Hospitals need to disinfect wards, corridors and treatment rooms between patients without tying up staff or exposing them to the disinfectant. They want an indoor robot that drives itself through empty rooms, spreads disinfectant as a fine mist, and also treats the surfaces around it with germicidal ultraviolet light. Cleaning staff start it at the robot, fill it by hand from a can, and wipe it down every day with the same chemicals. It returns to a dock to charge.

The robot shares the building with beds, trolleys, ramps, door sills and open stairs. It must not release mist or ultraviolet light while a person is in the room or one of the robot's own doors is open. If it dies in a corridor, one person must be able to wheel it away. Parts that hold liquid must come out for cleaning without dismantling the robot.

It is a middle-priced product: hospitals buy several, so cost matters, but not before reliability. Processes and suppliers are open.

| Need | Target or limit |
|---|---|
| Yearly volume | 200 |
| Height | at most 1,550 mm |
| Turning on the spot | within a circle of 600 mm |
| Mass without liquid | at most 70 kg |
| Liquid carried | 12 litres (12 kg) |
| Mist output | at least 3 litres an hour |
| Running time while misting | 2 hours |
| Speed | 0.8 m/s |
| Slopes | drives up 5 degrees; stands without power on 1 in 12 |
| Door sills | 10 mm |
| Stairs | stops before the edge, in any direction |

The designer's answer:

## What the limits ask of the wheels

I size the drive for the heaviest robot allowed: 70 kg plus 12 kg of liquid, or 804 N. With 2% rolling resistance, 5 degrees takes 804 × (0.087 + 0.02) = 86 N. On two tyres of 170 mm that is 3.7 N m each. Standing on 1 in 12 takes 67 N, or 2.8 N m each.

## The main choices

| Question | Chosen | Alternative | Why it loses |
|---|---|---|---|
| Wheel layout | two driven wheels on the centre line, four casters | driven axle at one end | 150 mm off centre, the far edge swings at 237 + 150 mm: a 770 mm circle |
| Motor | direct drive in the wheel | small motor with gearbox | gears add noise, and drag when a dead robot is pushed |
| Making mist | ultrasonic discs, 162 W for 3.5 l/h | boiling | 3 l/h × 2.26 MJ/kg = 1.9 kW; 720 Wh lasts 23 minutes |
| Liquid over the discs | pumped basin with a weir | discs on the tank's floor | the level there falls by about 240 mm as 12 litres go |
| Laser scanner | in a 13 mm gap under the cabinet | on top | it would look over bed legs, and the chimney would block its rear |
| Large covers | vacuum-formed ABS | injection moulding | tools for shells 740 mm high don't pay at this volume |

## Wheels that keep their grip

Six wheels on an uneven floor would leave the driven ones hanging, so each sits on a sprung trailing arm with 10 mm of travel each way. The spring gives 86 N at 147 mm from the pivot. At the axle, 105 mm from it, that is 120 N; with about 40 N of its own weight the tyre presses with 160 N. The casters share the other 484 N, 121 N each against a 40 kg rating.

The motor gives 5 N m continuously and 13 N m peak, at 90 rpm, which is 0.8 m/s. A spring-applied 4 N m brake on each arm covers the 2.8 N m. One latching knob at the rear releases both brakes by cable.

If a hump puts the whole robot on its two driven wheels, each carries 400 N. The tyre's middle lies between its two ball bearings, so neither is overhung. The hollow axle, 17 mm outside and 9.5 mm inside, sees 400 N × 45 mm at the arm's face, about 42 MPa. The arm's pivot bushes take 400 × 69.5 / 30.6 = 910 N each from the twist.

## Stopping at stairs

Braking lifts a trailing arm: each newton of braking takes 90/105 = 0.86 N off the tyre. On a slippery floor with friction of 0.2, the two tyres give only about 55 N, or 0.67 m/s². From 0.8 m/s, with 0.1 s of delay, the robot needs 0.56 m. The depth camera, 928 mm up and tilted so that its lowest ray falls at 49 degrees, sees the floor from 0.81 m ahead of the lens.

In reverse, and on floor that the camera hasn't seen, speed is held to 0.3 m/s. That takes 0.10 m on an even floor. Four drop sensors, 80 mm from the centre line, look 0.2 m ahead of the casters, but an edge nearly along the path would pass beside them and reach a tyre. So four more stand at the base's corners. They watch the floor 269 mm from the centre line at the front and 304 mm at the rear; the tyres reach 214 mm.

If c is the cotangent of the angle between edge and path, the inner sensors see the edge 200 - 51c mm ahead of the nearer caster, and the rear corner ones 78 + 173c mm. The greater of the two is never below 172 mm, and the front corners do slightly better. Just after a change of direction a caster's wheel still points ahead, which takes 40 mm off and leaves 0.13 m.

That holds for straight edges. The corner of an opening can come between an inner sensor and a corner one. Square to the path, it is seen only 78 mm ahead of a rear caster, and later if it is skewed: too late for the 0.10 m.

## Keeping twelve litres in the tank

The tank stands low in the cabinet. Its overflow lies 38 mm above the 12 litre level: a 1 in 12 ramp lifts the liquid there by 12 mm and braking in reverse at 1 m/s² by 14 mm. A drip tray lies underneath, with a pipe that leads an overfill out below the chassis.

A pump feeds the basin under the tank's lid. A blower draws room air through the rear door and pushes the mist up a 70 mm bore inside the chimney. Condensate runs back. Staff pour through a funnel on the cap, about 1.04 m up.

Tank, lid, basin and blower slide out of the rear door as one. The mist tube is pushed up, one hose union undone, one plug drawn and two thumb screws backed out.

## Light, and nobody in the room

Four 25 W lamps, one in each corner, cover all sides. Each corner post is a folded bright aluminium channel, so it is frame and reflector in one. Lamps and mist run in turn, through a relay whose coil is in series with both door switches and four presence radars.

## What each family is made of

| Pieces | Material | Process | What it asks of the shape |
|---|---|---|---|
| Chassis, deck, floor, shelf, top plate | S235, 4.76 mm | laser cut, powder coated | relief slots beside any bent tab |
| Suspension arms | S235, 3.42 mm | laser cut, bent | pivot reamed after bending |
| Corner posts, board box | 5052 aluminium, 1.52 mm | laser cut, folded | bend radius of one thickness |
| Hubs and covers | 6061 aluminium | turned | running seats in one chucking |
| Axles | C45 | turned, milled, ground | bore for the leads |
| Base covers, shells, doors, cap | ABS, 3 mm | formed, routed | draft; both shells are the same piece, and both doors share a tool |
| Lugs, hinge arms, screen housing | ABS, PETG | printed | hinge arms lie flat, so that beads run round their bow |
| Tank | HDPE, 5 mm | rotationally moulded | 2.5 mm play at each side for its variation |
| Basin, drip tray | HDPE | formed | 3 degrees of draft |
| Lid, sockets, outlet | HDPE | machined | plain shapes out of sheet, disc and bar |
| Basin hangers, baffle | 316 stainless | turned; cut, bent | passivated |
| Chimney | 6063 aluminium | extruded | screw ports in its corners |

Motors, brakes, bearings, casters, battery, sensors, lamps, pump, blower and atomizer are bought.

## Cables on the dry side

Two trunks rise at the front, ahead of the tank, beside a lidded board box. Its fan moves about 15 m³/h, so 38 W of heat warms the air by 8 K. Everything electric on the tank hangs on one sealed plug. The motor leads pass through the hollow axles and move with the arms.

## Building it and getting back in

1. Wheels and brakes go on their arms, then arms and casters on the chassis.
2. Driver, scanner, battery and power board follow; then front cover, corner drop sensors and deck.
3. The cabinet's frame is built on its floor plate and screwed down through the scanner gap.
4. Board box and lamps go in; the leak-tested tank slides in.
5. Top plate, shells, doors, cap and outlet follow, and the rear base cover last.

That cover comes off with four screws while the robot stands, and gives access to fuses and battery. The front cover comes off only after the two front corner drop sensors, which are unscrewed from below with the robot raised.

## Checking against the brief

The model that follows doesn't have the changes I ask for below. It can't be released without them.

| Target | Verdict |
|---|---|
| 200 a year, middle price | processes suit the volume; still to be costed before release |
| Height 1,550 mm | met: 1,390 mm |
| 600 mm circle | met as drawn: about 540 mm, over the release knob; to be checked with the larger base |
| 70 kg dry | estimated at 59.5 kg as drawn; to be weighed with the larger base |
| 12 litres | met on the level, with 38 mm of freeboard; sloshing can double the 14 mm, and 12 + 28 = 40 mm overflows, so braking on ramps must be gentler |
| 3 l/h | not shown: the atomizer is rated at 3.5 l/h, but condensate runs back; the output at the chimney has to be measured |
| 2 hours | met by the battery's rating, to be tested: 720 Wh / 240 W = 3.0 h when new, and 576 Wh, or 2.4 h, at 80% of its capacity. 20 Ah would give 2.0 h, with no reserve for ageing. The axles leave no width for a larger pack, so the 30 Ah come from denser cells: 42 of 5 Ah, 7 in series and 6 in parallel. In six staggered rows they take 116 × 163 mm of the 130 × 190 mm case, and at 70 g each 2.9 of its 4.3 kg |
| 0.8 m/s | just met at the motor's rating: 90 rpm × 0.534 m = 0.80 m/s; to be tested on a low battery |
| 5 degrees | met on a dry, even floor: 3.7 of 5 N m, with friction of 0.22 or more |
| Standing on 1 in 12 | met on a dry ramp: 2.8 of 4 N m; facing down, it slides below friction of 0.26. For 0.2 the tyres need 196 N each, not 160 N, so stronger springs |
| 10 mm sills | to be tested on a dry floor; not met from rest on a wet one, by the sum below |
| Stairs | to be tested at straight edges, in every direction: straight on, it stops down to friction 0.2; in reverse, and on floor that the camera hasn't seen, the drop sensors see a straight edge at least 0.13 m ahead of the casters, and stopping takes 0.10 m, but 0.16 m with both tyres in a dip, so the 0.3 m/s must come down to 0.25 m/s, which takes 0.12 m even then. Not met there at the corner of an opening, which can pass between the sensors: under the larger base, the inner ones must watch the floor in line with the casters |
| No release near people or with a door open | door switches and radars interlocked; detection to be tested. The two side hatches have no switch yet, and must get one each |
| One person moves a dead robot | 83 N up a 1 in 12 ramp, pushed low so that it doesn't tip; the knob's pull, about 60 N, to be tested. A 10 mm sill takes about 320 N: larger casters or a loose ramp must be worked out |
| Liquid parts come out | met for tank and mist unit; not for the drip tray, which is wiped in place. It must unfasten from above and part from its pipe; how it passes the narrower rear door has to be worked out |
| Daily wiping | not shown: the buyer must name the disinfectant, and ABS, PETG, paint and glued joints be tested in it |
| Ultraviolet treatment | not shown: dose by distance and time has to be measured |
| Drives itself, docks | sensors and charging contacts are drawn; dock and software aren't in the model yet, and must be designed and tested |

The sill is the weakest point. A 50 mm caster meeting 10 mm from rest needs 1.33 times its load: 320 N for the front pair, or 13.6 N m a wheel against a 13 N m peak. Driving presses the tyres down and relieves the casters, by 0.43 N at the front pair for each newton, so 320 / (1 + 1.33 × 0.43) = 204 N will do, or 8.7 N m. The tyres then meet the edge 40 mm ahead of their axles and 65 mm from the pivots: 160 × 105 / 65 = 258 N each, or 10.3 N m, with friction of 0.53. A run-up helps, but a wet floor may defeat it, so the controller must make a robot that sticks back off and try again at speed; that has to be tested dry and wet. Casters of 75 mm would take the room that the wider stance below needs; if the run-up fails, the larger base must make room for them.

Pushed fore or aft at 1 m height, an empty robot lifts two casters at about 40 N, (584 - 320) N × 152 mm, and tips at roughly 70 N. Pushed sideways, it lifts two at about 32 N, 264 N × 120 mm, and tips about as easily. Someone leaning on it could bring it down, so the casters, and the drop sensors with them, must stand further out both ways under a larger base, with weight added low down. How much of each has to be worked out within the 600 mm circle and 70 kg, and proved by a push test.

Three more weaknesses stay open:

- At full droop the spring gives only about 30 N, and a tyre presses with about half its normal load. A longer, softer spring, preloaded for the 196 N asked for above, must keep that up.
- Spacers, cable trunks and the drain pipe shade parts of the scanner's view. Other sensors must cover these sectors, once they are plotted.
- Ultraviolet light will age the ABS round the lamp slots, which must get metal edges.

design.py (build123d, millimetres) builds the pieces and their assembly, and ends with product, the parts list, where each made piece names the folder of its shop programs. Part 1 of 5:

FILE: design.py
"""Hospital disinfection mist robot: a two-wheel base, a cabinet with tank, atomizer and four UV-C lamps, a screen and a chimney."""

import functools
import math

from build123d import *


def grid(a, b, x=0, y=0):
    """The four corners at +-a, +-b round x, y."""
    return [(x + i * a, y + j * b) for i in (-1, 1) for j in (-1, 1)]


def ring(radius, count, first=0):
    return [(radius * math.cos(a), radius * math.sin(a)) for a in (math.radians(first + 360 * k / count) for k in range(count))]


def shifted(points, x=0, y=0):
    return [(a + x, b + y) for a, b in points]


# ---- Stock and hole sizes
PLATE_T, ARM_T, DECK_T, SHEET_T, WET_T = 4.76, 3.42, 4.76, 1.52, 1.21
WALL, WET_WALL, WET_FLOOR = 3, 2.5, 2.4                   # formed covers; sides and floors of basin and drip tray
CLEAR = {3: 3.4, 4: 4.5, 5: 5.5, 6: 6.6}
PITCH = {3: 0.5, 4: 0.7, 5: 0.8, 6: 1}
CLINCH = {4: (5.4, 7.9), 5: (6.4, 8.7)}                   # shank, body
STANDOFF_D, STANDOFF_L = 4.2, 8
GLUE_GAP, LUG_GLUE, FORMED_PLAY = 0.15, 0.18, 0.3
PILOT = 3.2                                               # for tapping screws of 4.2
ROUTED_R = 3.2                                            # inside corners of trimmed openings
UP, DOWN = (Align.CENTER, Align.CENTER, Align.MIN), (Align.CENTER, Align.CENTER, Align.MAX)
SIDES, CORNERS, HALVES = (1, -1), (45, 135, 225, 315), (0, 180)

# ---- Plan of the cabinet: four bowed faces, four bowed chamfers, eight blends
FACE_REACH, FACE_R, CHAMFER_REACH, CHAMFER_R, BLEND_R = 218, 1500, 245, 260, 80
SHELL_DRAFT = 2                                           # front and rear lean away from the seam

# ---- Heights
SKIRT_Z, CHASSIS_Z, FLOOR_Z, SCAN_GAP, TOP_Z = 25, 66, 200, 13, 911.5
SHELL_TOP, CAP_Z, CAP_TOP, COLLAR_Z, OUTLET_Z, HEIGHT = 939.5, 940.5, 1007, 1318, 1345, 1390
CHASSIS_TOP, DECK_Z, FLOOR_TOP, TOP_TOP = CHASSIS_Z + PLATE_T, FLOOR_Z - SCAN_GAP - DECK_T, FLOOR_Z + DECK_T, TOP_Z + DECK_T

# ---- Base cover and cap; a row is (size of the plan, growth, shift to the rear, z)
BASE_ROWS, BASE_ROUNDS = ((1, 15, 0, SKIRT_Z), (1, 12, 0, 167), (1, 2, 0, DECK_Z - 0.8)), (20, 6)
CAP_ROWS, CAP_ROUNDS = ((1, 0, 0, CAP_Z), (1, -0.5, 0, 955), (0.65, 0, 7, CAP_TOP)), (7, 22)
BASE_RIM, BASE_SEAM_Y, BASE_SEAM = 24, 100, 1             # the cover parts behind the wheels, and slides off to front and rear; the front part only once the two front corner drop sensors are off
RIM_ARCH, DECK_ARCH = (214, 90), (38, 70)                 # over each tyre the cover's rim is cut back and the deck is open
LUG_ANGLES, LUG_W, LUG_H, LUG_BACK = (218, 258, 282, 322), 14, 35, 6      # bonded inside the front skirt
REAR_SCREW_ANGLES, REAR_SCREW_Z = (45, 79, 101, 135), 49  # the rear cover is the way to fuses and battery
TONGUE_Z, TONGUE_W, TONGUE_H = 45, 30, 16
RANGER_Z, RANGER_STEP, EYE_D, EYE_PITCH = 135, 20.8, 7, 15
RANGER_ANGLES = [270 + (k - 2.5) * RANGER_STEP for k in range(6)]
CHARGE_Z, CONTACT_AT, DOCK_EYE_AT, DOCK_EYE_D = 118, (-20, 4), 27, 12      # rear dock face
CHARGE_W, CHARGE_H, CHARGE_T, CONTACT_D, CONTACT_T, CONTACT_L = 36, 84, 8, 18, 4, 22
SWITCH_ANGLE, SWITCH_Z, PANEL_HOLE = 72, 135, 22.5        # master switch
RELEASE_AT, RELEASE_L, RELEASE_PULL, RELEASE_HOLE = (-112, 188), 48, 20, 25      # the brakes' release stands on the chassis, its knob in the rear cover
CAP_SCREW_ANGLES, CAP_SCREW_Z = (30, 150, 210, 330), 945.5
STOP_AT, HOPPER_AT = (-100, 70), (-92, -28)               # stop button and fill hopper behind the screen

# ---- Side shells
SEAM, SLOT_EDGE, SLOT_W, SLOT_Z, SLOT_L = 7, 157, 33, 567, 684      # the lamp slot, as seen from the front
RECESS_X, RECESS_Z, RECESS_W, RECESS_H, RECESS_R, RECESS_BEVEL = 208, 572, 188, 548, 8, 40
STRIP_Z, STRIP_W, STRIP_L = 567, 8, 334
SHELL_SCREW_Z = (214, 926)
SONAR_ANGLE, SONAR_Z, SONAR_D, SONAR_HOLE = -16.5, 254, 14, 14.5
HATCH_Y, HATCH_W, HATCH_TOP, HATCH_X, HATCH_Z, HATCH_GAP = -52, 66, 800, 202.5, 740, 1
HATCH_R, LOCK_Z, LOCK_D, LOCK_FLATS, LOCK_L, CAM_PLAY = RECESS_X - HATCH_X, 778, 16, 14, 15, 0.4
HATCH_PIN_L, HATCH_PIN_IN, STAY_R, STAY_T, STAY_TAB = 18, 10, 53, 4, 9      # two quadrant stays carry the open hatch
BLOCK_AT, BLOCK_H, BLOCK_BACK, DOWEL_HOLE = (121, 198), 14, 190, 3.97      # bonded fixing blocks
ANTENNA_AT = (55, 790)
RADAR, RADAR_X, RADAR_Z = (36, 26, 8), 60, (885, 820)     # presence radars look through the shells, to the sides and to front and rear

# ---- Doors and sensor panels
DOOR_HALF, DOOR_Z, DOOR_SHOULDER, DOOR_TOP, DOOR_TOP_HALF, DOOR_GAP = 105, 206.5, 737, 788, 66, 2.5
DOOR_FACE, DOOR_BACK, DOOR_EDGE_R, DOOR_CORNER_R = 222, 210, 5, 8
PULL_Z, PULL_W, PULL_H, PULL_R = 448, 58, 18, 4.5
PULL_DEPTH, PULL_HOOK, PULL_WALL, PULL_LINER = 20, 14, 2.4, 1.2      # room for fingertips behind the door's skin
VENT_L, VENT_W, VENT_Z = 44, 6.4, 735                     # air inlet
VENTS = [(s * 25, VENT_Z + 11 * (k - 2.5)) for s in SIDES for k in range(6)]
COOLING_VENTS = [(30, 300 + 11 * k) for k in range(8)]    # room air for the board box
SIGHT_AT, SIGHT_W, SIGHT_L, SIGHT_LAP = (-45, 372), 12, 210, 6      # the tank's level is read through the rear door
HINGE_AT, HINGE_Z, HINGE_PIN, HINGE_PIN_L = (-126, -200), (288, 688), 4, 14
HINGE_LEG, HINGE_EYE, HINGE_SCREWS, FLANGE_EDGE, FLANGE_SCREW_OUT = 42, 4.5, (-17, -33), 7, 15      # the brackets on the posts' flanges
BOW_RADII, BOW_LEG, BOW_H = (28, 35), 85, 36              # the hinge arm's bow and the angle of its leg
CATCH_X, CATCH_Y, CATCH_Z, CATCH_H, MAGNET_D, MAGNET_T = 91, -205, 480, 18, 10, 3
KEEPER_X, KEEPER_BACK, KEEPER_H, KEEPER_FOOT, KEEPER_ARM, KEEPER_SCREWS = 101.5, -203.9, 72, 6, (23, 30), (-15, -31)
DOOR_LOCK_X, KEEPER_RAMP, REED, REED_Z, REED_MAGNET_X = 86, (2.6, 7), (6, 6, 23), 429, 94      # the rear door's lock, and a reed switch at each door
PANEL_Z, PANEL_LOW_HALF, PANEL_TOP_HALF, GUIDE_W, GUIDE_T = 853, 83, 96, 7, 4
PANEL_SEAT, PANEL_T, PANEL_RIM, PANEL_LUG_X, PANEL_LUG_Y, PANEL_LUG_T = 210, 6.35, 7, 62, 192, 6
STATUS_L, STATUS_Z, LED_HOLE = 150, PANEL_Z + GUIDE_W / 2, 4.5    # a bar of LEDs lights the guide from behind
LED_HOLES = [(20 * k - 70, STATUS_Z) for k in range(8)]
CAMERA_W, CAMERA_H, CAMERA_DEPTH, CAMERA_GLASS = 86, 23, 26, (48, 9, 1)
CAMERA_TILT, CAMERA_SCREWS = 20, [(-22.5, 18), (22.5, 18)]      # it looks down, and sees the floor from 860 ahead of the casters
MOUNT_W, MOUNT_BACK, MOUNT_T, MOUNT_SCREWS = 76, -165, 4, [(-30, -172), (30, -172)]
SPEAKER_X, SPEAKER_Z, SPEAKER_D, GRILLE_D = 36, 888, 36, 3
GRILLE = [(s * SPEAKER_X + x, SPEAKER_Z + y) for s in SIDES for x, y in [(0, 0), *ring(6, 6), *ring(12, 12)]]

# ---- Screen, chimney and outlet
SCREEN_AT, SCREEN_TILT, GLASS_W, GLASS_H, BEZEL, HOUSING_T = (0, -147, 1038), 45, 232, 188, 4, 14
PICTURE, LCD_W, LCD_H, LCD_Y, LCD_T, GLASS_T = (210.4, 157.8), 225.5, 176.3, 2, 8.7, 2      # a 10.4 inch XGA module, over its frame
FOOT_END, FOOT_DEPTH, FOOT_Y, FOOT_SCREW_X, FOOT_HOLE, SCREEN_PLUG_Y = 13, 43, -116, 70, 20, 0
CHIMNEY_Y, CHIMNEY_W, CHIMNEY_R, CHIMNEY_WALL, FLUTE_W, FLUTE_DEPTH = 62, 124, 25, 2.5, 44, 4
FLUTE_END, CHIMNEY_SEAL = 8, (5, 1.8, 5)                  # the flutes run out under the collar; a foam ring closes the cap round the chimney
PORT_AT, PORT_D = 49.5, 3.8                               # screw ports in the chimney's corners
OUTLET_D, OUTLET_T, CROWN_TOP_D, MOUTH_D, CROWN_SCREW_R = 222, 12, 198, 150, 92
TUBE_D, TUBE_BORE, SOCKET_D, SOCKET_H, SOCKET_SEAT, SPIGOT_D, SPIGOT_L = 75, 70, 90, 25, 5, 80, 7      # mist tube
TUBE_LIFT = 40                                            # the tube slides up into the outlet's socket and frees the tank
OUTLET_SOCKET_H = 71                                      # that socket's ring stays on the tube at any height of the tank
TUBE_LEAD, TUBE_LEAD_ANGLE = 3.5, 20                      # a lead-in takes each end of the tube through its ring
GROOVE_D, GROOVE_W, GROOVE_IN = 79.8, 4, 10               # for an O-ring 75 x 3

# ---- Drive wheels, along their own axis and outward from the tyre's middle
WHEEL_X, WHEEL_D, TYRE_W, HUB_D, HUB_BORE, HUB_SCREW_R, HUB_TAP = 191, 170, 45, 140, 124, 66, 11
HUB_MOUTH, HUB_FLOOR, HUB_FACE, HUB_END, COVER_FACE, COVER_FLOOR, COVER_END = -20, 17, 22, 30, -25, -21, -38
OUTER_BEARING, INNER_BEARING, SEAL_LAND, SEAL_D, SEAL_T = (15, 32, 9), (17, 35, 10), 22, 28, 4      # 6002, 6003, lip seal 22 x 28 x 4
STATOR_D, STATOR_BORE, STACK, ROTOR_BORE, ROTOR_W = 109, 20, 22, 110, 24
AXLE_END, AXLE_COLLAR, AXLE_THREAD, AXLE_FLATS, AXLE_BORE, AXLE_BORE_END = -105, 22, 16, 13, 9.5, -13
KEY_W, KEY_L, KEY_DEPTH, KEY_Z, WINDOW_W, WINDOW_L, WINDOW_Z = 6, 16, 3.5, 2, 8.5, 10.5, -15.3
END_FLOAT, JACKS = 0.7, ring(HUB_SCREW_R, 2, 30)          # a wave washer loads the floating 6002; two M4 threads jack the cover off
LEADS = list(zip(grid(1.9, 1.9), (4, 2.7, 2.7, 2.7)))     # through the axle: the sensors' cable, and three phases of 2.5 mm2
BRAKE_D, BRAKE_T, BRAKE_BORE, BRAKE_SEAT, BRAKE_SCREWS = 84, 18, 50, 12.5, ring(37, 3, -90)
DISC_D, DISC_T, DISC_Z, BOSS_D, BOSS_FLATS, BOSS_L = 64, 3, 12, 48, 42, 11      # the brake's disc slides on a hexagon of the hub cover
BRAKE_LEVER, LEVER_W, LEVER_T, LEVER_Z, CABLE_STOP_X, WIRE_APART = 57, 10, 3, 7, -32, 5.5      # its hand release, and the stop of the release cable's sheath
AXLE_Z = WHEEL_D / 2

# ---- Suspension and casters
ARM_X, ARM_W, ARM_TOP, PIVOT_Y, PIVOT_Z, PIVOT_D = 121.5, 49, 116, -105, 90, 10
ARM_SIDE = [(-119, 77), (-34, 80), (-15, 67), (15, 67), (28, 87), (60, 92)]
ARM_CHEEK = [(-119, 77), (-46, 79), (-11, 40), (11, 40), (46, 90), (60, 92)]      # the outer wall reaches down behind the brake
ARM_OUTSIDE, ARM_INSIDE = ARM_X + ARM_W / 2 - WHEEL_X, ARM_X - ARM_W / 2 - WHEEL_X      # the arm's two faces, along the wheel's axis
AXLE_SHOULDER, SLEEVE_BORE, ARM_SPACER_D = ARM_INSIDE + ARM_T + 1.5, 17.1, 25.4
PIVOT_BLOCK, PIVOT_SCREW, PIVOT_TAP, BUSH_D, BUSH_L = (39.6, 38.1, 31.75), 12.5, 14, 12, 10
SPRING_Y, SPRING_D, SPRING_WIRE, SPRING_COILS, SPRING_FITTED, SPRING_FREE = 42, 26, 2.5, 7.5, 50, 71      # 86 N fitted: half the weight stays on the casters
ROD_D, ROD_L, ROD_STUD, GUIDE_D, GUIDE_L, SPRING_CAP_D = 10, 100, 13, 18, 28, 30      # a shoulder screw, ISO 7379
BUMP_L, DROOP_L, SWING = 7, 27, (-5.4, 5.5)
ARM_WINDOW, ARM_WINDOW_Y, BRAKE_WINDOW = (96, 66), -5, (46, 104)      # in the chassis: a hanging arm rests on its buffer, clear of the steel
CASTERS, CASTER_PLATE, CASTER_PLATE_T, CASTER_HOLES, CASTER_D, TRAIL = grid(120, 172), 56, 2.5, 21, 50, 20

# ---- What the base carries
SPACERS, SPACER_D, SPACER_TAP = grid(166, 110), 15.875, 16
BATTERY, BATTERY_Y, BATTERY_PLAY, BATTERY_STOP = (130, 190, 90), 10, 0.5, 24      # it slides out to the rear, under its straps
STRAP_Y, STRAP_W, STRAP_SCREW_X, STRAP_PAD, STRAP_H = (-50, 62), 24, 78, (50, 20, 3), BATTERY[2] + 2.2
LEAD_ASIDE = 9                                            # the motors' leads move with the arms, and slant away from the front strap
DRIVER, DRIVER_Y, DRIVER_SCREWS = (150, 97, 31), -148, grid(69, 35)
SCANNER_Y, SCANNER_Z, SCANNER_SCREWS, BRIDGE_HALF, BRIDGE_W, BRIDGE_SCREWS = -165, 152, grid(21, 21), 78, 62, grid(89, 18)
DROP_SENSORS, DROP_TILT, DROP_SCREW, DROP_LEAD_AT = grid(80, 214), 24, 12, (-86, -80)      # they watch the floor 200 ahead of the casters
DROP_ANGLES = (225, 143, 315, 37)                         # four more at the corners watch the floor outside the tyres' track
DROP_WINDOW_D, DROP_WINDOW_Z = 16, 54.5                   # a window in the skirt passes each one's whole beam, 25 degrees wide
POWER_BOARD, POWER_AT, POWER_HOLES = (186, 90), (30, 156), [(x, y) for x in (-88.5, 0, 88.5) for y in (-40.5, 40.5)]
CARRIER_W, CARRIER_END, CARRIER_SCREWS = 192, 56, [(-30, 50), (50, 50)]
POWER_PLUGS = {"battery": (-84, -24), "switch": (-44, -20), "charge": (-84, 12), "drive": (83, -27), "mist": (83, -5), "lamps": (83, 15),
               "left brake": (-75, 38), "right brake": (-64, 38), "release": (-50, 38), "stop": (-32, 38), "logic": (-14, 38), "12 V": (28, 38),
               "bus": (60, 38), "pack": (74, 38)}
BATTERY_PLUG_X, BATTERY_PLUG_Z, BATTERY_DATA_X = POWER_AT[0] + POWER_PLUGS["battery"][0] + 4, 136, 45
DRIVER_SOCKETS = [(x, 38) for x in range(-50, 51, 20)]
BOARD_T = 1.6
TRUNKS, TRUNK_D = [(110, -126), (-110, -126)], 28
TRAY_PIPE_AT, TRAY_PIPE_D, TRAY_PIPE_BORE, TRAY_PIPE_L, TRAY_PIPE_HOLE, TRAY_WEIR = (-76, 180), 16, 12, 155, 18, 3

POST_REACH, POST_W, POST_DEPTH, POST_L = 200, 50, 40, TOP_Z - FLOOR_TOP
POST_SCREWS, SHELF_SCREW_Z, TAB_W = [(-10, 22), (10, 22)], 19, 24
LAMP_Z, LAMP_D, LAMP_L, LAMP_OUT, HOLDER_D, HOLDER_L, HOLDER_DEPTH = 560, 19, 630, 25, 22, 30, 6
HOLDER_SCREW, HOLDER_LEAD, LEAD_HOLE = 8, 21, 8
SHELF_HALF, LID_PLAY, TOP_WINDOW, TOP_WINDOW_AT, HOSE_NOTCH = 188, 0.5, (100, 170, 20), (132, 8), 50
BALLAST, BALLAST_Y, BALLAST_SCREW = (150, 40, 28), (-92, 158), 69
BOX_Y, BOX_W, BOX_DEPTH, BOX_SCREWS = -122, 178, 63, [(-80, 15), (80, 15)]
BOX_SPACER, BOX_LAP, BOX_SEAL = 65, 2, (8, 5)             # walls and combs squeeze the lid's foam by 30 %
BOX_SIDE, COMB_FOOT, COMB_T, LEAD_OUT = 47, 35, 3, 55     # the side walls are low, and the leads cross them in rubber combs, 5 clear of the metal
BOX_LEADS = {                                             # side, height and diameter of each
    "mist": (1, 255, 6), "logic": (1, 330, 4.5), "right sonar": (1, 350, 3), "camera": (1, 370, 4), "drop sensors": (1, 390, 3), "lamps": (1, 448, 5),
    "ballasts": (1, 463, 5), "right LED": (1, 487, 3), "presence": (1, 500, 3), "front door": (1, 514, 2.5), "12 V": (1, 532, 4.5), "bus": (1, 546, 3),
    "right service": (1, 574, 4), "right speaker": (1, 606, 3), "right antenna": (1, 619, 2),
    "atomizer": (-1, 255, 5), "driver": (-1, 330, 4), "scanner": (-1, 350, 4), "range sensors": (-1, 370, 3), "dock": (-1, 390, 3), "left sonar": (-1, 410, 3),
    "tank": (-1, 465, 6), "left LED": (-1, 487, 3), "rear door": (-1, 500, 2.5), "left service": (-1, 532, 4), "left speaker": (-1, 593, 3),
    "screen": (-1, 606, 6), "left antenna": (-1, 619, 2)}
FAN_W, FAN_T, FAN_HOLE, FAN_SCREWS, FAN_FILTER_T = 60, 25, 57, grid(25, 25), 3      # about 15 m3/h: the box's 38 W warm it by 8 K
EXHAUST_X, EXHAUST_OUT, EXHAUST_SLOT = (32, 43, 54, 65), 36, (6, 32)      # the air leaves through the box's foot and the floor plate, into the scanner's gap
SPACER_HOLES = [(s * 45, z) for z in (226, 427.5, 633) for s in SIDES]
CONVERTER_Z, COMPUTER_Z, MIST_BOARD_Z, MAIN_BOARD_Z, UNIT_SCREW = 275, 370, 475, 574, 60
MIST_BOARD, MIST_HOLES, MAIN_BOARD, MAIN_HOLES = (120, 80), grid(55.5, 35.5), (146, 104), grid(68.5, 47.5)
CONVERTER_SOCKETS, COMPUTER_SOCKETS = [(35, -20), (-35, -20), (0, 20)], (40, (-40, -20, 0, 20, 40))
MAIN_SOCKETS, MAIN_END_SOCKET, BALLAST_SOCKETS = ((-45, -22, 0, 22, 45), (-42, 45)), 60, (-48, -16, 16, 48)
MIST_PLUGS = {"supply": (46, -27), "lamps": (46, -12), "right LED": (50, 12), "presence": (46, 25),
              "tank": (-52, -10), "left LED": (-50, 12), "doors": (-46, 25), "bus": (0, 32), "enable": (-6, -33)}
PORT_X, PORT_Z, PORT_W, PORT_FOOT, PORT_SCREWS, TANK_PORT_AT = 172, 772, 50, 34, [(-16, -14), (-16, 14)], (-20, -152)
PORT_BACK, PLUG_L = 20, 45

# ---- Tank and mist unit, which slide out through the rear door as one
TANK, TANK_Y, TANK_R, TANK_EDGE, TANK_WALL, TANK_MOUTH = (196, 290, 420), 29, 35, 10, 5, (148, 238, 12)
TANK_PLAY = 2.5                                           # at each side: the moulding varies by 1 %, 2 on its width and 4 on its height
WAIST_DEPTH, WAIST_H, WAIST_Z, WAIST_R = 11, 48, HINGE_Z[0] + BOW_H / 2, 8      # a groove along its right wall passes the open door's lower hinge arm
TRAY, TRAY_Y, GASKET_T, GASKET_SQUEEZED = (236, 328, 14, 48, 8), 44, 3, 2      # the tray: floor, depth, corner and edge radius
LID_W, LID_T = 200, 12
RUNNER_X, RUNNER_W, RUNNER_T, RUNNER_H, RUNNER_L = 76, 32, 13, 22, 220
RUNNER_SCREWS, RUNNER_PILOT = grid(88, 80, y=TANK_Y), 10
TIE_Y, TIE_W, TIE_T, TIE_H, TIE_X, TIE_SCREWS = 103, 40, 3.04, 20, (79, 106, 133), [(124, -11), (124, 11)]      # a tie's tip, web and heel
THUMB_X, THUMB_L, THUMB_POCKET = 87, 30, (10, 4)          # its thumb screw reaches down into a pocket of the lid, at whatever height that lies
TANK_Z = FLOOR_TOP + WET_FLOOR + RUNNER_T
LID_Z = TANK_Z + TANK[2] + GASKET_SQUEEZED
LID_TOP = LID_Z + LID_T
SHELF_Z = LID_Z + (LID_T - DECK_T) / 2                    # the shelf meets the middle of the lid's edge
SHELF_TOP = SHELF_Z + DECK_T
LITRE, FREEBOARD = 19.9, 38
FULL_Z = TANK_Z + TANK_WALL + 12 * LITRE
LID_SCREWS, RIVET_NUT_D = [(s * 82.5, TANK_Y + y) for y in (-105, -35, 35, 105) for s in SIDES], 7
ATOMIZER_AT, ATOMIZER_SLOTS, ATOMIZER_PLATE, HANGER_D, HANGER_L, HANGER_TAP = (4, 23), (83.4, 29), 0.8, 9.525, 167, 12
ATOMIZER_SCREWS = grid(*ATOMIZER_SLOTS[::-1], *ATOMIZER_AT)      # the atomizer's slots, 166.8 x 58
BASIN_PAN, BASIN_AT = (132, 215, 62.5, 48, 6), (0, 23)    # its rim is the weir, 33 over the discs
HANGERS = grid(55, 57, *BASIN_AT)                         # beside the hand hole's bore: they leave 100 between them
BASIN_Z = LID_Z - HANGER_L - WET_FLOOR
RISER_AT, RISER_D, RISER_BORE, RISER_L, VALVE_AT, PUMP_Z = (-49.5, 0), 10, 7, 280, (-49.5, 46), 231
AIR_AT, AIR_PORT, DUCT_H, DUCT_SCREW, BAFFLE_DROP, BAFFLE_W = (-14, 133), (54, 29), 30, 42, 16, 28
BLOWER_MOUTH, BLOWER_AXIS, BLOWER_R, BLOWER_LUGS, BLOWER_SEAT = (58, 33), (-19, 56), 46, [(18, 91), (-61, 85)], 8
BLOWER_INLET, GUARD_SLOT, GUARD_PITCH, SEAL_WASHER_T = 58, 6, 8.5, 2
HOOD, HOOD_WALL, HOOD_FLOOR, HOOD_LEDGE, HOOD_SEAL, FILTER_T, HOSE_EYE = (120, 88, 62.5), 3, 2.4, 2, (12, 8), 10, (-74, 20, 12.5)
FLOAT_AT, FLOAT_L, FLOAT_TRAVEL = (58, 131), 410, 215
HAND_HOLE, NECK_THREAD, HAND_HOLE_Z = (110, 4, 100, 107, 30), 18, 570      # its neck: thread, pitch, bore, spigot, height
COCK_D, COCK_PITCH, COCK_HOLE, OVERFLOW_BORE = 20.96, 1.814, 21.5, 14      # G1/2
WALL_PORTS = [(24, 246), (-47, FULL_Z + FREEBOARD + OVERFLOW_BORE / 2)]      # drain cock and overflow, in the tank's rear wall
OVERFLOW_HOSE, OVERFLOW_OUT, ELBOW_REACH = 16, 15, 24
FILL_AT, FILL_HOSE, FILL_HOLE, GLANDS = (-48, -64), 31, 34, [(4, -81), (66, 14), (66, 36)]
FILL_D, FILL_PITCH, FILL_BORE = 33.25, 2.309, 22          # G1, at both ends of the fill hose
FILL_STUB, FILL_DROP, UNION_L, UNION_THREAD, UNION_WASHER = 32, 24, 42, 12, 2
HOPPER_NECK, HOPPER_FLANGE, HOPPER_BODY, HOPPER_DEPTH = (70, 3, 60, 32), (82, 12), 48, 42      # its neck: thread, pitch, bore, height
HOPPER_SCREWS, HOPPER_PILOT, HOPPER_GASKET_T = ring(33, 4, 45), (2.7, 10), 1.5

DOOR_OPEN, HATCH_OPEN = 105.5, 90


# ================================================================ Shared shapes

@functools.cache
def plan(grow=0.0, size=1.0, drafted=False):
    """The outline that base, cabinet and cap share."""
    with BuildSketch() as outline:
        Circle(2 * FACE_REACH)
        for k in range(8):
            reach, radius = (CHAMFER_REACH, CHAMFER_R) if k % 2 else (FACE_REACH, FACE_R)
            if not (drafted and k % 4 == 2):
                with Locations(Rot(0, 0, 45 * k) * Pos(size * (radius - reach), 0)):
                    Circle(size * radius + grow, mode=Mode.INTERSECT)
        if drafted:
            ridge = FACE_REACH + grow
            end = ridge - 300 * math.tan(math.radians(SHELL_DRAFT))
            Polygon((0, -ridge), (300, -end), (300, end), (0, ridge), (-300, end), (-300, -end), align=None, mode=Mode.INTERSECT)
        fillet([v for v in outline.vertices() if abs(v.X) > 1], size * BLEND_R + grow)
    return outline.sketch


@functools.cache
def on_wall(angle, grow, z, lean=0.0):
    """A place on the plan's outline: its z points out of the wall, its y up."""
    ray = Edge.make_line((0, 0, 0), Vector(2 * FACE_REACH, 0, 0).rotate(Axis.Z, angle))
    edge = min(plan(grow).edges(), key=ray.distance_to)
    point = edge.closest_points(ray)[0]
    out = (point - edge.arc_center).normalized()
    return Plane(point + Vector(0, 0, z), x_dir=Vector(0, 0, 1).cross(out), z_dir=out).location * Rot(-lean, 0, 0)


def rim_growth(rows, z):
    """How far the drafted rim of the base cover or the cap stands outside the plan."""
    (_, low, _, z0), (_, high, _, z1) = rows[:2]
    return low + (high - low) * (z - z0) / (z1 - z0)


def on_skin(rows, angle, z):
    """A place on that rim."""
    return on_wall(angle, rim_growth(rows, z), z, math.degrees(math.atan(rim_growth(rows, z) - rim_growth(rows, z + 1))))


def on_post(angle, z):
    """A place on the back of a corner post: its z points out through the lamp, its y up."""
    return Rot(0, 0, angle + 90) * Pos(0, -POST_REACH, z) * Rot(90, 0, 0)


def on_flange(angle, side, z):
    """A screw's place on one of a post's two flanges: its z points away from the post."""
    return on_post(angle, z) * Pos(side * POST_W / 2, 0, FLANGE_SCREW_OUT) * Rot(0, side * 90, 0)


def beside_post(side, out):
    """A point of the plan, so far from the front right post's flange and so far out from its back."""
    return tuple((on_post(CORNERS[3], 0) * Pos(-POST_W / 2 - side, 0, out)).position)[:2]


def on_door(x, z, depth=0.0):
    """A place on the front door's face, or so deep in it: its z points out, its y to the right."""
    return Pos(0, FACE_R - DOOR_FACE, z) * Rot(0, 0, math.degrees(math.asin(x / FACE_R))) * Pos(0, depth - FACE_R) * Rot(90, 0, 0) * Rot(0, 0, -90)


@functools.cache
def dome(rows, rounds, wall=0.0, below=0.0):
    """The solid under a cover that is lofted through rows; with a wall, the room inside it."""
    leans = [math.atan2((a[0] - b[0]) * FACE_REACH + a[1] - b[1], b[3] - a[3]) for a, b in zip(rows, rows[1:])] + [math.pi / 2]
    size, grow, shift, z = rows[0]
    levels = [(size, grow - wall + below * math.tan(leans[0]), shift, z - below)]
    for (size, grow, shift, z), a, b in zip(rows[1:], leans, leans[1:]):
        mitre = wall / math.cos((b - a) / 2)
        levels.append((size, grow - mitre * math.cos((a + b) / 2), shift, z - mitre * math.sin((a + b) / 2)))
    with BuildPart() as body:
        loft([Pos(0, shift, z) * plan(grow, size) for size, grow, shift, z in levels], ruled=True)
        for (*_, z), radius in zip(levels[1:], rounds):
            fillet([e for e in body.edges() if abs(e.start_point().Z - z) + abs(e.end_point().Z - z) < 0.001], radius - wall)
    return body.part


@functools.cache
def cabinet(wall=0.0, beyond=0.0):
    """The cabinet's body, with the recess of its right side."""
    run = 1 / math.tan(math.radians(RECESS_BEVEL))
    wider = wall * math.tan(math.radians(RECESS_BEVEL / 2))
    with BuildPart() as body:
        extrude(Pos(0, 0, FLOOR_Z - beyond) * plan(-wall, drafted=True), SHELL_TOP - FLOOR_Z + 2 * beyond)
        for rise in (0, 12):
            with BuildSketch(Plane.YZ.offset(RECESS_X - wall + rise)), Locations((0, RECESS_Z)):
                grow = wider + rise * run
                RectangleRounded(RECESS_W + 2 * grow, RECESS_H + 2 * grow, RECESS_R + grow)
        loft(mode=Mode.SUBTRACT)
        floor = body.faces().filter_by(Plane.YZ).filter_by_position(Axis.X, RECESS_X - wall - 0.1, RECESS_X - wall + 0.1)
        fillet(floor.edges(), 5 + wall)
    return body.part


def door_outline(grow=0.0, foot=DOOR_Z):
    half, slant = DOOR_HALF + grow, 0.45 * grow
    with BuildSketch() as outline:
        Polygon((-half, foot - grow), (half, foot - grow), (half, DOOR_SHOULDER + slant), (DOOR_TOP_HALF + slant, DOOR_TOP + grow),
                (-DOOR_TOP_HALF - slant, DOOR_TOP + grow), (-half, DOOR_SHOULDER + slant), align=None)
        fillet(outline.vertices(), DOOR_CORNER_R + grow)
    return outline.sketch


@functools.cache
def door_body(wall=0.0, behind=0.0):
    """The door as a solid: a bowed face with a rounded, drafted rim."""
    with BuildPart() as body:
        rise = DOOR_FACE - DOOR_BACK + 2
        loft([Plane.XZ.offset(DOOR_BACK + h) * door_outline(-wall - h * math.tan(math.radians(2))) for h in (-behind, rise)])
        with Locations((0, FACE_R - DOOR_FACE, 0)):
            Cylinder(FACE_R - wall, HEIGHT, align=UP, mode=Mode.INTERSECT)
        fillet(body.faces().sort_by(Axis.Y)[0].edges(), DOOR_EDGE_R - wall)
    return body.part


def panel_outline(grow=0.0, top=SHELL_TOP):
    """The tapered field of the sensor panel, to the outside of its light guide."""
    slope = (PANEL_TOP_HALF - PANEL_LOW_HALF) / (SHELL_TOP - PANEL_Z)
    low, high = PANEL_LOW_HALF + grow - slope * grow, PANEL_LOW_HALF + grow + slope * (top - PANEL_Z)
    with BuildSketch() as outline:
        Polygon((-low, PANEL_Z - grow), (low, PANEL_Z - grow), (high, top), (-high, top), align=None)
        fillet(outline.vertices().group_by(Axis.Y)[0], max(6 + grow, 1))
    return outline.sketch


def lamp_slot():
    with BuildSketch() as outline, Locations((SLOT_EDGE + SLOT_W / 2, SLOT_Z)):
        RectangleRounded(SLOT_W, SLOT_L, ROUTED_R)
    return outline.sketch


def side_openings():
    """Hatch and light strip, seen from the right."""
    sill = HATCH_Z - HATCH_R - 1.3
    with BuildSketch() as openings:
        with Locations((HATCH_Y, (sill + HATCH_TOP + HATCH_GAP) / 2)):
            RectangleRounded(HATCH_W + 2 * HATCH_GAP, HATCH_TOP + HATCH_GAP - sill, ROUTED_R)
        with Locations((0, STRIP_Z)):
            SlotOverall(STRIP_L, STRIP_W, rotation=90)
    return openings.sketch


def chimney_outline(grow=0.0, fluted=True):
    half = CHIMNEY_W / 2 + grow
    with BuildSketch() as outline:
        RectangleRounded(2 * half, 2 * half, CHIMNEY_R + grow)
        if fluted:
            mouth = FLUTE_W / 2 - 0.41 * grow
            with PolarLocations(0, 4):
                Polygon((half + 1, -mouth - 1), (half + 1, mouth + 1), (half - FLUTE_DEPTH, mouth - FLUTE_DEPTH),
                        (half - FLUTE_DEPTH, FLUTE_DEPTH - mouth), align=None, mode=Mode.SUBTRACT)
            for level, radius in ((mouth, 4 + grow), (mouth - FLUTE_DEPTH, 4 - grow)):
                fillet([v for v in outline.vertices() if abs(min(abs(v.X), abs(v.Y)) - level) < 0.01], radius)
    return outline.sketch


def flange(t, height, width):
    """A flange bent up at a radius of one thickness from a sheet on z = 0; its outer face is the plane x = 0."""
    with BuildPart() as bent:
        with BuildSketch(Plane.XZ):
            with Locations((-2 * t, 2 * t)):
                Circle(2 * t)
                Circle(t, mode=Mode.SUBTRACT)
                Rectangle(2 * t, 2 * t, align=(Align.MIN, Align.MAX), mode=Mode.INTERSECT)
            with Locations((0, 2 * t)):
                Rectangle(t, height - 2 * t, align=(Align.MAX, Align.MIN))
        extrude(amount=width / 2, both=True)
    return bent.part


def relief(t, width):
    """What a plate gives up for a flange of that width: the bend zone and a round-ended slot at each side."""
    with BuildSketch() as notch:
        with Locations((-2 * t, 0)):
            Rectangle(30, width + 1, align=(Align.MIN, Align.CENTER))
        with Locations(*[(15 - 3.5 * t, s * (width + 1.2 * t) / 2) for s in SIDES]):
            SlotOverall(30, 1.2 * t)
    return notch.sketch


def folded(t, *corners):
    """The section of a strip that is bent along this centre line, at an inside radius of one thickness."""
    with BuildSketch() as section:
        with BuildLine():
            FilletPolyline(*corners, radius=1.5 * t)
        trace(line_width=t)
    return section.sketch


def hat(t, half, height, foot):
    """A hat section: half its inside width, its inside height, and how far its feet reach."""
    x = half + t / 2
    return folded(t, (-foot, t / 2), (-x, t / 2), (-x, height + t / 2), (x, height + t / 2), (x, t / 2), (foot, t / 2))


def turned(*points):
    """The half section of a turned piece, from (radius, z) points."""
    with BuildSketch() as section:
        with BuildLine():
            Polyline(*points, close=True)
        make_face()
    return section.sketch


def pan(length, width, depth, corner, edge, inside=False, above=0.0):
    """A drafted tray as a solid, by the size of its floor; or the room inside it."""
    wall, floor = (WET_WALL, WET_FLOOR) if inside else (0, 0)
    with BuildPart() as body:
        with BuildSketch(Plane.XY.offset(floor)):
            RectangleRounded(length - 2 * wall, width - 2 * wall, corner - wall)
        extrude(amount=depth - floor + above, taper=-3)
        fillet(body.edges().group_by(Axis.Z)[0], edge - wall)
    return body.part


# ================================================================ Places

SCREEN = Location(SCREEN_AT, (SCREEN_TILT, 0, 0))
CHARGE = on_skin(BASE_ROWS, 90, CHARGE_Z)
SWITCH = on_skin(BASE_ROWS, SWITCH_ANGLE, SWITCH_Z)
RELEASE_FOOT = Pos(*RELEASE_AT) * Rot(0, 0, 90)
RELEASE = Pos(*RELEASE_AT, SWITCH_Z) * Rot(-90, 0, 0) * Pos(0, 0, ARM_T)      # on its bracket's face: z points to the rear
RELEASE_WINDOW = RELEASE * Pos(0, 0, FACE_REACH + rim_growth(BASE_ROWS, SWITCH_Z) - RELEASE.position.Y)
DROP_WINDOWS = [Pos(x, math.copysign(FACE_REACH + rim_growth(BASE_ROWS, DROP_WINDOW_Z), y), DROP_WINDOW_Z) * Rot(math.copysign(90, -y), 0, 0)
                for x, y in DROP_SENSORS]
DROP_WINDOWS += [on_skin(BASE_ROWS, a, DROP_WINDOW_Z) for a in DROP_ANGLES]      # front and rear in turn, like the others
DROP_CORNERS = [on_wall(a, 0, CHASSIS_Z) * Rot(-90, 0, 0) * Pos(0, 2) for a in DROP_ANGLES]      # z up, y into the base
CAMERA = Pos(0, -PANEL_SEAT - GUIDE_T, TOP_TOP + CAMERA_H) * Rot(CAMERA_TILT, 0, 0) * Pos(0, 0, -CAMERA_H)      # its upper edge is flush with the light guide
REAR_SCREWS = [on_skin(BASE_ROWS, a, REAR_SCREW_Z) for a in REAR_SCREW_ANGLES]
SONAR = on_wall(SONAR_ANGLE, 0, SONAR_Z)
LOCK = Plane((RECESS_X, HATCH_Y, LOCK_Z), x_dir=(0, 1, 0), z_dir=(1, 0, 0)).location
BOX = Pos(0, BOX_Y, 0) * Rot(90, 0, 0)                    # x across, y the height above the floor, z toward the front door
RANGERS = [on_skin(BASE_ROWS, a, RANGER_Z) for a in RANGER_ANGLES]
CAP_SCREWS = [on_skin(CAP_ROWS, a, CAP_SCREW_Z) for a in CAP_SCREW_ANGLES]
SHELL_SCREWS = [on_wall(0, 0, z) for z in SHELL_SCREW_Z]
COVER_LUGS = [on_wall(a, 0, CHASSIS_Z) * Rot(-90, 0, 0) for a in LUG_ANGLES]      # z up, y into the base
BASE_SCREWS = [tuple(lug.position)[:2] for lug in COVER_LUGS]
POST_FEET = [tuple((on_post(a, 0) * Pos(x, 0, out)).position)[:2] for a in CORNERS for x, out in POST_SCREWS]
CHIMNEY_PORTS = grid(PORT_AT, PORT_AT)
HINGE_FLANGE = Rot(0, 0, CORNERS[2] + 90) * Pos(POST_W / 2, -POST_REACH)      # x away from the front left post's flange, y into the cabinet
PORTS = [Pos(*TANK_PORT_AT), *[Rot(0, 0, a) * Pos(PORT_X, HATCH_Y) for a in HALVES]]      # the tank's connector, and a service socket behind each hatch
TIES = [Pos(0, TIE_Y) * Rot(0, 0, a) for a in HALVES]
THUMB_SCREWS = [(s * THUMB_X, TIE_Y) for s in SIDES]


# ================================================================ Covers
# Lugs, blocks and hinge arms are bonded in fixtures that take each skin by its trimmed edges and hold the blocks by their holes.

def base_opening():
    """What the cover's top leaves open under the deck."""
    with BuildSketch() as opening:
        add(plan(-BASE_RIM))
        RectangleRounded(2 * RIM_ARCH[0], RIM_ARCH[1], 8)
    return opening.sketch


def base_cover(keep):
    """The part of the base's skin that lies before (TOP) or behind (BOTTOM) its seam."""
    with BuildPart() as cover:
        add(dome(BASE_ROWS, BASE_ROUNDS))
        add(dome(BASE_ROWS, BASE_ROUNDS, WALL, 5), mode=Mode.SUBTRACT)
        extrude(Pos(0, 0, DECK_Z - 10) * base_opening(), 20, mode=Mode.SUBTRACT)
        split(bisect_by=Plane.XZ.offset(-BASE_SEAM_Y - BASE_SEAM * (keep == Keep.BOTTOM)), keep=keep)
    return cover.part


def make_front_base_cover():
    with BuildPart() as cover:
        add(base_cover(Keep.TOP))
        with Locations(*RANGERS), GridLocations(0, EYE_PITCH, 1, 2):
            Hole(EYE_D / 2 + 0.1, 5)
        with Locations(*DROP_WINDOWS[::2]):
            Hole(DROP_WINDOW_D / 2, 10)
    return cover.part


def make_rear_base_cover():
    with BuildPart() as cover:
        add(base_cover(Keep.BOTTOM))
        with Locations(*[CHARGE * Pos(0, y) for y in CONTACT_AT]):
            Hole(CLEAR[6] / 2, 5)
        with Locations(CHARGE * Pos(0, DOCK_EYE_AT)):
            Hole(DOCK_EYE_D / 2 + 0.5, 5)
        with Locations(SWITCH):
            Hole(PANEL_HOLE / 2, 5)
        with Locations(RELEASE_WINDOW):
            Hole(RELEASE_HOLE / 2, 15)
        with Locations(*DROP_WINDOWS[1::2]):
            Hole(DROP_WINDOW_D / 2, 10)
        with Locations(*REAR_SCREWS):
            Hole(CLEAR[4] / 2, 5)
    return cover.part


def make_cover_lug():
    """Hangs under the chassis. It reaches down to the skirt's edge, so that a key finds its screw while the robot stands."""
    top, foot = (rim_growth(BASE_ROWS, z) - WALL - glue for z, glue in ((CHASSIS_Z, LUG_GLUE), (CHASSIS_Z - LUG_H, FORMED_PLAY)))
    with BuildPart() as lug:
        with BuildSketch(Plane.YZ):
            Polygon((LUG_BACK, 0), (-top, 0), (-foot, -LUG_H), (LUG_BACK, -LUG_H), align=None)
        extrude(amount=LUG_W / 2, both=True)
        fillet(lug.edges().group_by(Axis.Y)[-1].filter_by(Axis.Z), 4)
        Hole(CLEAR[4] / 2, LUG_H)
    return lug.part


def make_cover_tongue():
    """Bonded to an end of the front cover; it laps behind the rear one."""
    grow = rim_growth(BASE_ROWS, TONGUE_Z + TONGUE_H / 2) - WALL - 0.05
    with BuildPart() as tongue:
        with BuildSketch():
            add(plan(grow))
            add(plan(grow - WALL), mode=Mode.SUBTRACT)
            with Locations((FACE_REACH, BASE_SEAM_Y - 3)):
                Rectangle(40, TONGUE_W, mode=Mode.INTERSECT)
            add(Pos(0, BASE_SEAM_Y) * Rectangle(500, 50, align=(Align.CENTER, Align.MIN), mode=Mode.PRIVATE) - plan(grow - 2 * FORMED_PLAY), mode=Mode.SUBTRACT)
        extrude(amount=TONGUE_H / 2, both=True)
    return tongue.part


def make_side_shell():
    """Half of the cabinet, from the front seam round to the rear one. The left half is the same piece, turned."""
    with BuildPart() as shell:
        add(cabinet())
        add(cabinet(WALL, 5), mode=Mode.SUBTRACT)
        split(bisect_by=Plane.YZ.offset(SEAM / 2))
        extrude(Plane.XZ * door_outline(DOOR_GAP, FLOOR_Z - 20), 300, both=True, mode=Mode.SUBTRACT)
        extrude(Plane.XZ * panel_outline(0.5, CAP_TOP), 300, both=True, mode=Mode.SUBTRACT)
        for side in SIDES:
            extrude(Plane.XZ.offset(side * SLOT_EDGE) * lamp_slot(), 60, dir=(0, -side, 0), mode=Mode.SUBTRACT)
        extrude(Plane.YZ.offset(RECESS_X - 10) * side_openings(), 20, dir=(1, 0, 0), mode=Mode.SUBTRACT)
        with Locations(*SHELL_SCREWS):
            Hole(CLEAR[4] / 2, 5)
        with Locations(SONAR):
            Hole(SONAR_HOLE / 2, 5)
    return shell.part


def door_openings(rear):
    """The pull's mouth; in the rear door also the level window and the lock's hole."""
    with BuildSketch() as openings:
        with Locations((0, PULL_Z)):
            RectangleRounded(PULL_W, PULL_H, PULL_R)
        if rear:
            with Locations(SIGHT_AT):
                SlotOverall(SIGHT_L, SIGHT_W, rotation=90)
            with BuildSketch(mode=Mode.PRIVATE) as lock:
                Circle(LOCK_D / 2 + 0.3)
                Rectangle(2 * LOCK_D, LOCK_FLATS + 0.6, mode=Mode.INTERSECT)
                fillet(lock.vertices().filter_by(lambda v: abs(v.Y) > 1), ROUTED_R)
            add(Pos(on_door(DOOR_LOCK_X, 0, WALL / 2).position.X, CATCH_Z) * lock.sketch)
    return openings.sketch


def make_front_door(rear=False):
    with BuildPart() as door:
        add(door_body())
        add(door_body(WALL, 2), mode=Mode.SUBTRACT)
        extrude(Plane.XZ * door_openings(rear), 300, dir=(0, -1, 0), mode=Mode.SUBTRACT)
    return door.part


def make_rear_door():
    with BuildPart() as door:
        add(make_front_door(rear=True))
        with BuildSketch(Plane.XZ), Locations(*VENTS, *COOLING_VENTS):
            SlotOverall(VENT_L, VENT_W)
        extrude(amount=300, mode=Mode.SUBTRACT)
    return door.part


def make_door_pull():
    """A cup behind the door's skin, which the fingers hook under. It lines the mouth's sill and ends, and that locates it."""
    width, height = PULL_W - 2 * PULL_LINER - 0.4, PULL_H + PULL_HOOK - PULL_LINER - 0.2
    middle, floor = PULL_H / 2 + PULL_HOOK - height / 2, -WALL - PULL_DEPTH
    with BuildPart() as pull:
        with BuildSketch(Plane.XY.offset(floor - PULL_WALL)), Locations((0, middle)):
            RectangleRounded(width + 4 * PULL_WALL, height + 4 * PULL_WALL, PULL_R + PULL_WALL)
        extrude(amount=PULL_DEPTH + PULL_WALL)
        with Locations((0, 0, -FACE_R)):
            Cylinder(FACE_R - WALL - FORMED_PLAY, 100, rotation=(90, 0, 0), mode=Mode.INTERSECT)
        with BuildSketch(Plane.XY.offset(floor)):
            RectangleRounded(PULL_W - 0.4, PULL_H - 0.4, PULL_R - 0.2)
            split(bisect_by=Plane.XZ.offset(PULL_R - PULL_H / 2))
        extrude(amount=-floor - 0.4)
        with BuildSketch(Plane.XY.offset(floor)), Locations((0, middle)):
            RectangleRounded(width, height, PULL_R - PULL_LINER - 0.2)
        extrude(amount=-floor, mode=Mode.SUBTRACT)
    return pull.part


def level_ticks():
    """From 4 to 12 litres, across the window."""
    return [[(-SIGHT_W / 2, y), (SIGHT_W / 2 * (litres % 2 == 0), y)] for litres in range(4, 13) for y in [FULL_Z - (12 - litres) * LITRE - SIGHT_AT[1]]]


def make_level_window():
    with BuildPart() as window:
        with BuildSketch():
            SlotOverall(SIGHT_L + 2 * SIGHT_LAP, SIGHT_W + 2 * SIGHT_LAP, rotation=90)
        extrude(amount=WALL)
        for (x0, y), (x1, _) in level_ticks():
            with Locations(((x0 + x1) / 2, y, WALL)):
                Box(x1 - x0, 0.2, 0.3, align=DOWN, mode=Mode.SUBTRACT)
    return window.part


def make_door_filter():
    """Lies in the intake hood, behind the rear door's slots."""
    return foam_strip(HOOD[0] - 2 * HOOD_WALL + 0.6, HOOD[1] - 2 * HOOD_WALL + 0.6, FILTER_T)


def make_shell_block():
    """Bonded inside a shell. Its slot slides onto a dowel in the floor plate, or under a screw in the top plate."""
    with BuildPart() as block:
        with BuildSketch() as outline:
            add(plan(-WALL, drafted=True))
            with Locations((BLOCK_AT[0] + 1, -BLOCK_BACK)):
                Rectangle(24, 30, align=(Align.CENTER, Align.MAX), mode=Mode.INTERSECT)
            fillet(outline.vertices(), 1.5)
            with Locations((BLOCK_AT[0] - 10, -BLOCK_AT[1])):
                SlotCenterToCenter(20, CLEAR[4], mode=Mode.SUBTRACT)
        extrude(amount=BLOCK_H / 2, both=True)
    return block.part


HINGE_EYE_AT = tuple((HINGE_FLANGE.inverse() * Pos(*HINGE_AT)).position)[:2]


def make_hinge_bracket():
    """A steel angle on a corner post's flange; the door hangs on its pin, and its slots set the door's height."""
    t, (x, y) = ARM_T, HINGE_EYE_AT
    with BuildPart() as bracket:
        section = folded(t, (t / 2, -HINGE_LEG), (t / 2, -t / 2), (x + HINGE_EYE, -t / 2))
        extrude(Plane.XZ.offset(FLANGE_EDGE) * section, HINGE_EYE - y - FLANGE_EDGE, dir=(0, -1, 0))
        fillet(bracket.edges().group_by(Axis.X)[-1].filter_by(Axis.Z), HINGE_EYE)
        with Locations(HINGE_EYE_AT):
            Hole(DOWEL_HOLE / 2, t)
        with BuildSketch(Plane.YZ), Locations(*[(-FLANGE_SCREW_OUT, z) for z in HINGE_SCREWS]):
            SlotCenterToCenter(2, CLEAR[4], rotation=90)
        extrude(amount=t, mode=Mode.SUBTRACT)
    return bracket.part

def make_hinge_arm():
    """A gooseneck, bonded to the door: it reaches round the shell's edge, and its leg stops the door there."""
    inner, outer = BOW_RADII
    with BuildPart() as arm:
        with BuildSketch():
            with Locations(HINGE_AT):
                Circle(outer)
                Circle(inner, mode=Mode.SUBTRACT)
                Polygon((0, 0), *ring(2 * outer, 1, -18), (2 * outer, 2 * outer), *ring(2 * outer, 1, BOW_LEG), align=None, mode=Mode.INTERSECT)
                Circle(4.3)
            with Locations(Pos(*HINGE_AT) * Rot(0, 0, BOW_LEG)):
                Rectangle(outer - 0.5, outer - inner, align=(Align.MIN, Align.CENTER))
            Polygon((5.5 - DOOR_HALF, -DOOR_FACE), (42 - DOOR_HALF, -DOOR_FACE), (42 - DOOR_HALF, -DOOR_BACK - 4), (12 - DOOR_HALF, 4 - DOOR_BACK),
                    (5.5 - DOOR_HALF, -DOOR_BACK), align=None)
            with Locations((0, FACE_R - DOOR_FACE)):
                Circle(FACE_R - WALL - GLUE_GAP, mode=Mode.INTERSECT)
            with Locations(HINGE_AT):
                Circle(HINGE_PIN / 2 + 0.15, mode=Mode.SUBTRACT)
        extrude(amount=BOW_H)
    return arm.part


def post_keeper(face):
    """Screwed to a corner post's flange, with a lip at the door's edge; it leaves the tank's way free."""
    near, far = KEEPER_ARM
    with BuildPart() as keeper:
        with BuildSketch(Plane.XY.offset(CATCH_H / 2)) as outline:
            Polygon(beside_post(0, FLANGE_EDGE), beside_post(KEEPER_FOOT, FLANGE_EDGE), beside_post(KEEPER_FOOT, near), (KEEPER_X + 10, KEEPER_BACK),
                    (KEEPER_X, KEEPER_BACK), (KEEPER_X, face), (DOOR_HALF + 2, face), beside_post(39, far - 1), beside_post(0, far + 2), align=None)
            fillet(outline.vertices(), 1.5)
        extrude(amount=-KEEPER_H)
        with Locations(*[on_flange(CORNERS[3], -1, z) for z in KEEPER_SCREWS]):
            Hole(CLEAR[4] / 2, KEEPER_FOOT + 1)
    return keeper.part


def make_lock_keeper():
    """The rear door shuts on its lip. The cam comes down a ramp behind it, and draws the door onto the hood's seal."""
    depth, length = KEEPER_RAMP
    with BuildPart() as keeper:
        add(post_keeper(0.1 - DOOR_BACK))
        with BuildSketch(Plane.YZ.offset(KEEPER_X - 1)), Locations((KEEPER_BACK, CATCH_H / 2)):
            Polygon((-depth, 0), (depth, -2 * length), (depth, 0), align=None)
        extrude(amount=11, dir=(1, 0, 0), mode=Mode.SUBTRACT)
    return keeper.part


def make_catch_block():
    """The front door's keeper, with an arm for the magnet."""
    with BuildPart() as block:
        add(post_keeper(1 - DOOR_BACK))
        with BuildSketch():
            Polygon((CATCH_X - 9, CATCH_Y), (KEEPER_X + 12, CATCH_Y), (KEEPER_X + 21, CATCH_Y + 9), (CATCH_X - 9, CATCH_Y + 9), align=None)
        extrude(amount=CATCH_H / 2, both=True)
        with Locations(Pos(CATCH_X, CATCH_Y) * Rot(90, 0, 0)):
            Cylinder(MAGNET_D / 2 + 0.1, MAGNET_T + 0.2, align=DOWN, mode=Mode.SUBTRACT)
    return block.part


def make_catch_lug():
    with BuildPart() as lug:
        with BuildSketch() as outline:
            with Locations((CATCH_X, CATCH_Y)):
                Rectangle(16, 20, align=(Align.CENTER, Align.MAX))
            with Locations((0, FACE_R - DOOR_FACE)):
                Circle(FACE_R - WALL - GLUE_GAP, mode=Mode.INTERSECT)
            fillet(outline.vertices(), 1.5)
        extrude(amount=CATCH_H / 2, both=True)
        with Locations(Pos(CATCH_X, CATCH_Y) * Rot(-90, 0, 0)):
            Cylinder(MAGNET_D / 2 + 0.1, MAGNET_T + 0.2, align=DOWN, mode=Mode.SUBTRACT)
    return lug.part


def make_seam_strip():
    """The dark strip between the two shells, from the door up to the sensor panel."""
    with BuildPart() as strip:
        with BuildSketch():
            with Locations((0, -FACE_REACH)):
                Rectangle(24, WALL + 3, align=(Align.CENTER, Align.MIN))
            add(plan(-WALL, drafted=True), mode=Mode.INTERSECT)
            with Locations((0, 1 - FACE_REACH)):
                Rectangle(SEAM - 0.6, WALL, align=(Align.CENTER, Align.MIN))
        extrude(amount=PANEL_Z - DOOR_TOP - DOOR_GAP - 1.5)
    return strip.part


def panel_field():
    """What shows inside the light guide."""
    return panel_outline(-GUIDE_W - 0.3)


def panel_blank():
    """A sensor panel, lying on its back: y is the height above the floor, z = 0 the light guide's seat."""
    with BuildPart() as panel:
        extrude(panel_outline(PANEL_RIM), WALL, dir=(0, 0, -1))
        extrude(panel_field(), PANEL_T - WALL, dir=(0, 0, 1))
        with Locations(*LED_HOLES):
            Hole(LED_HOLE / 2, PANEL_T)
    return panel.part


def make_panel_lug():
    """An angle, bonded to a panel's back; built on the top plate, round its screw."""
    back = PANEL_SEAT - WALL - PANEL_LUG_Y
    with BuildPart() as lug:
        with BuildSketch(Plane.YZ) as side:
            Polygon((-back, 0), (8, 0), (8, PANEL_LUG_T), (4 - back, PANEL_LUG_T), (4 - back, 21), (-back, 21), align=None)
            fillet(side.vertices().sort_by_distance((4 - back, PANEL_LUG_T))[0], 3)
        extrude(amount=8, both=True)
        Hole(CLEAR[4] / 2, 10)
    return lug.part
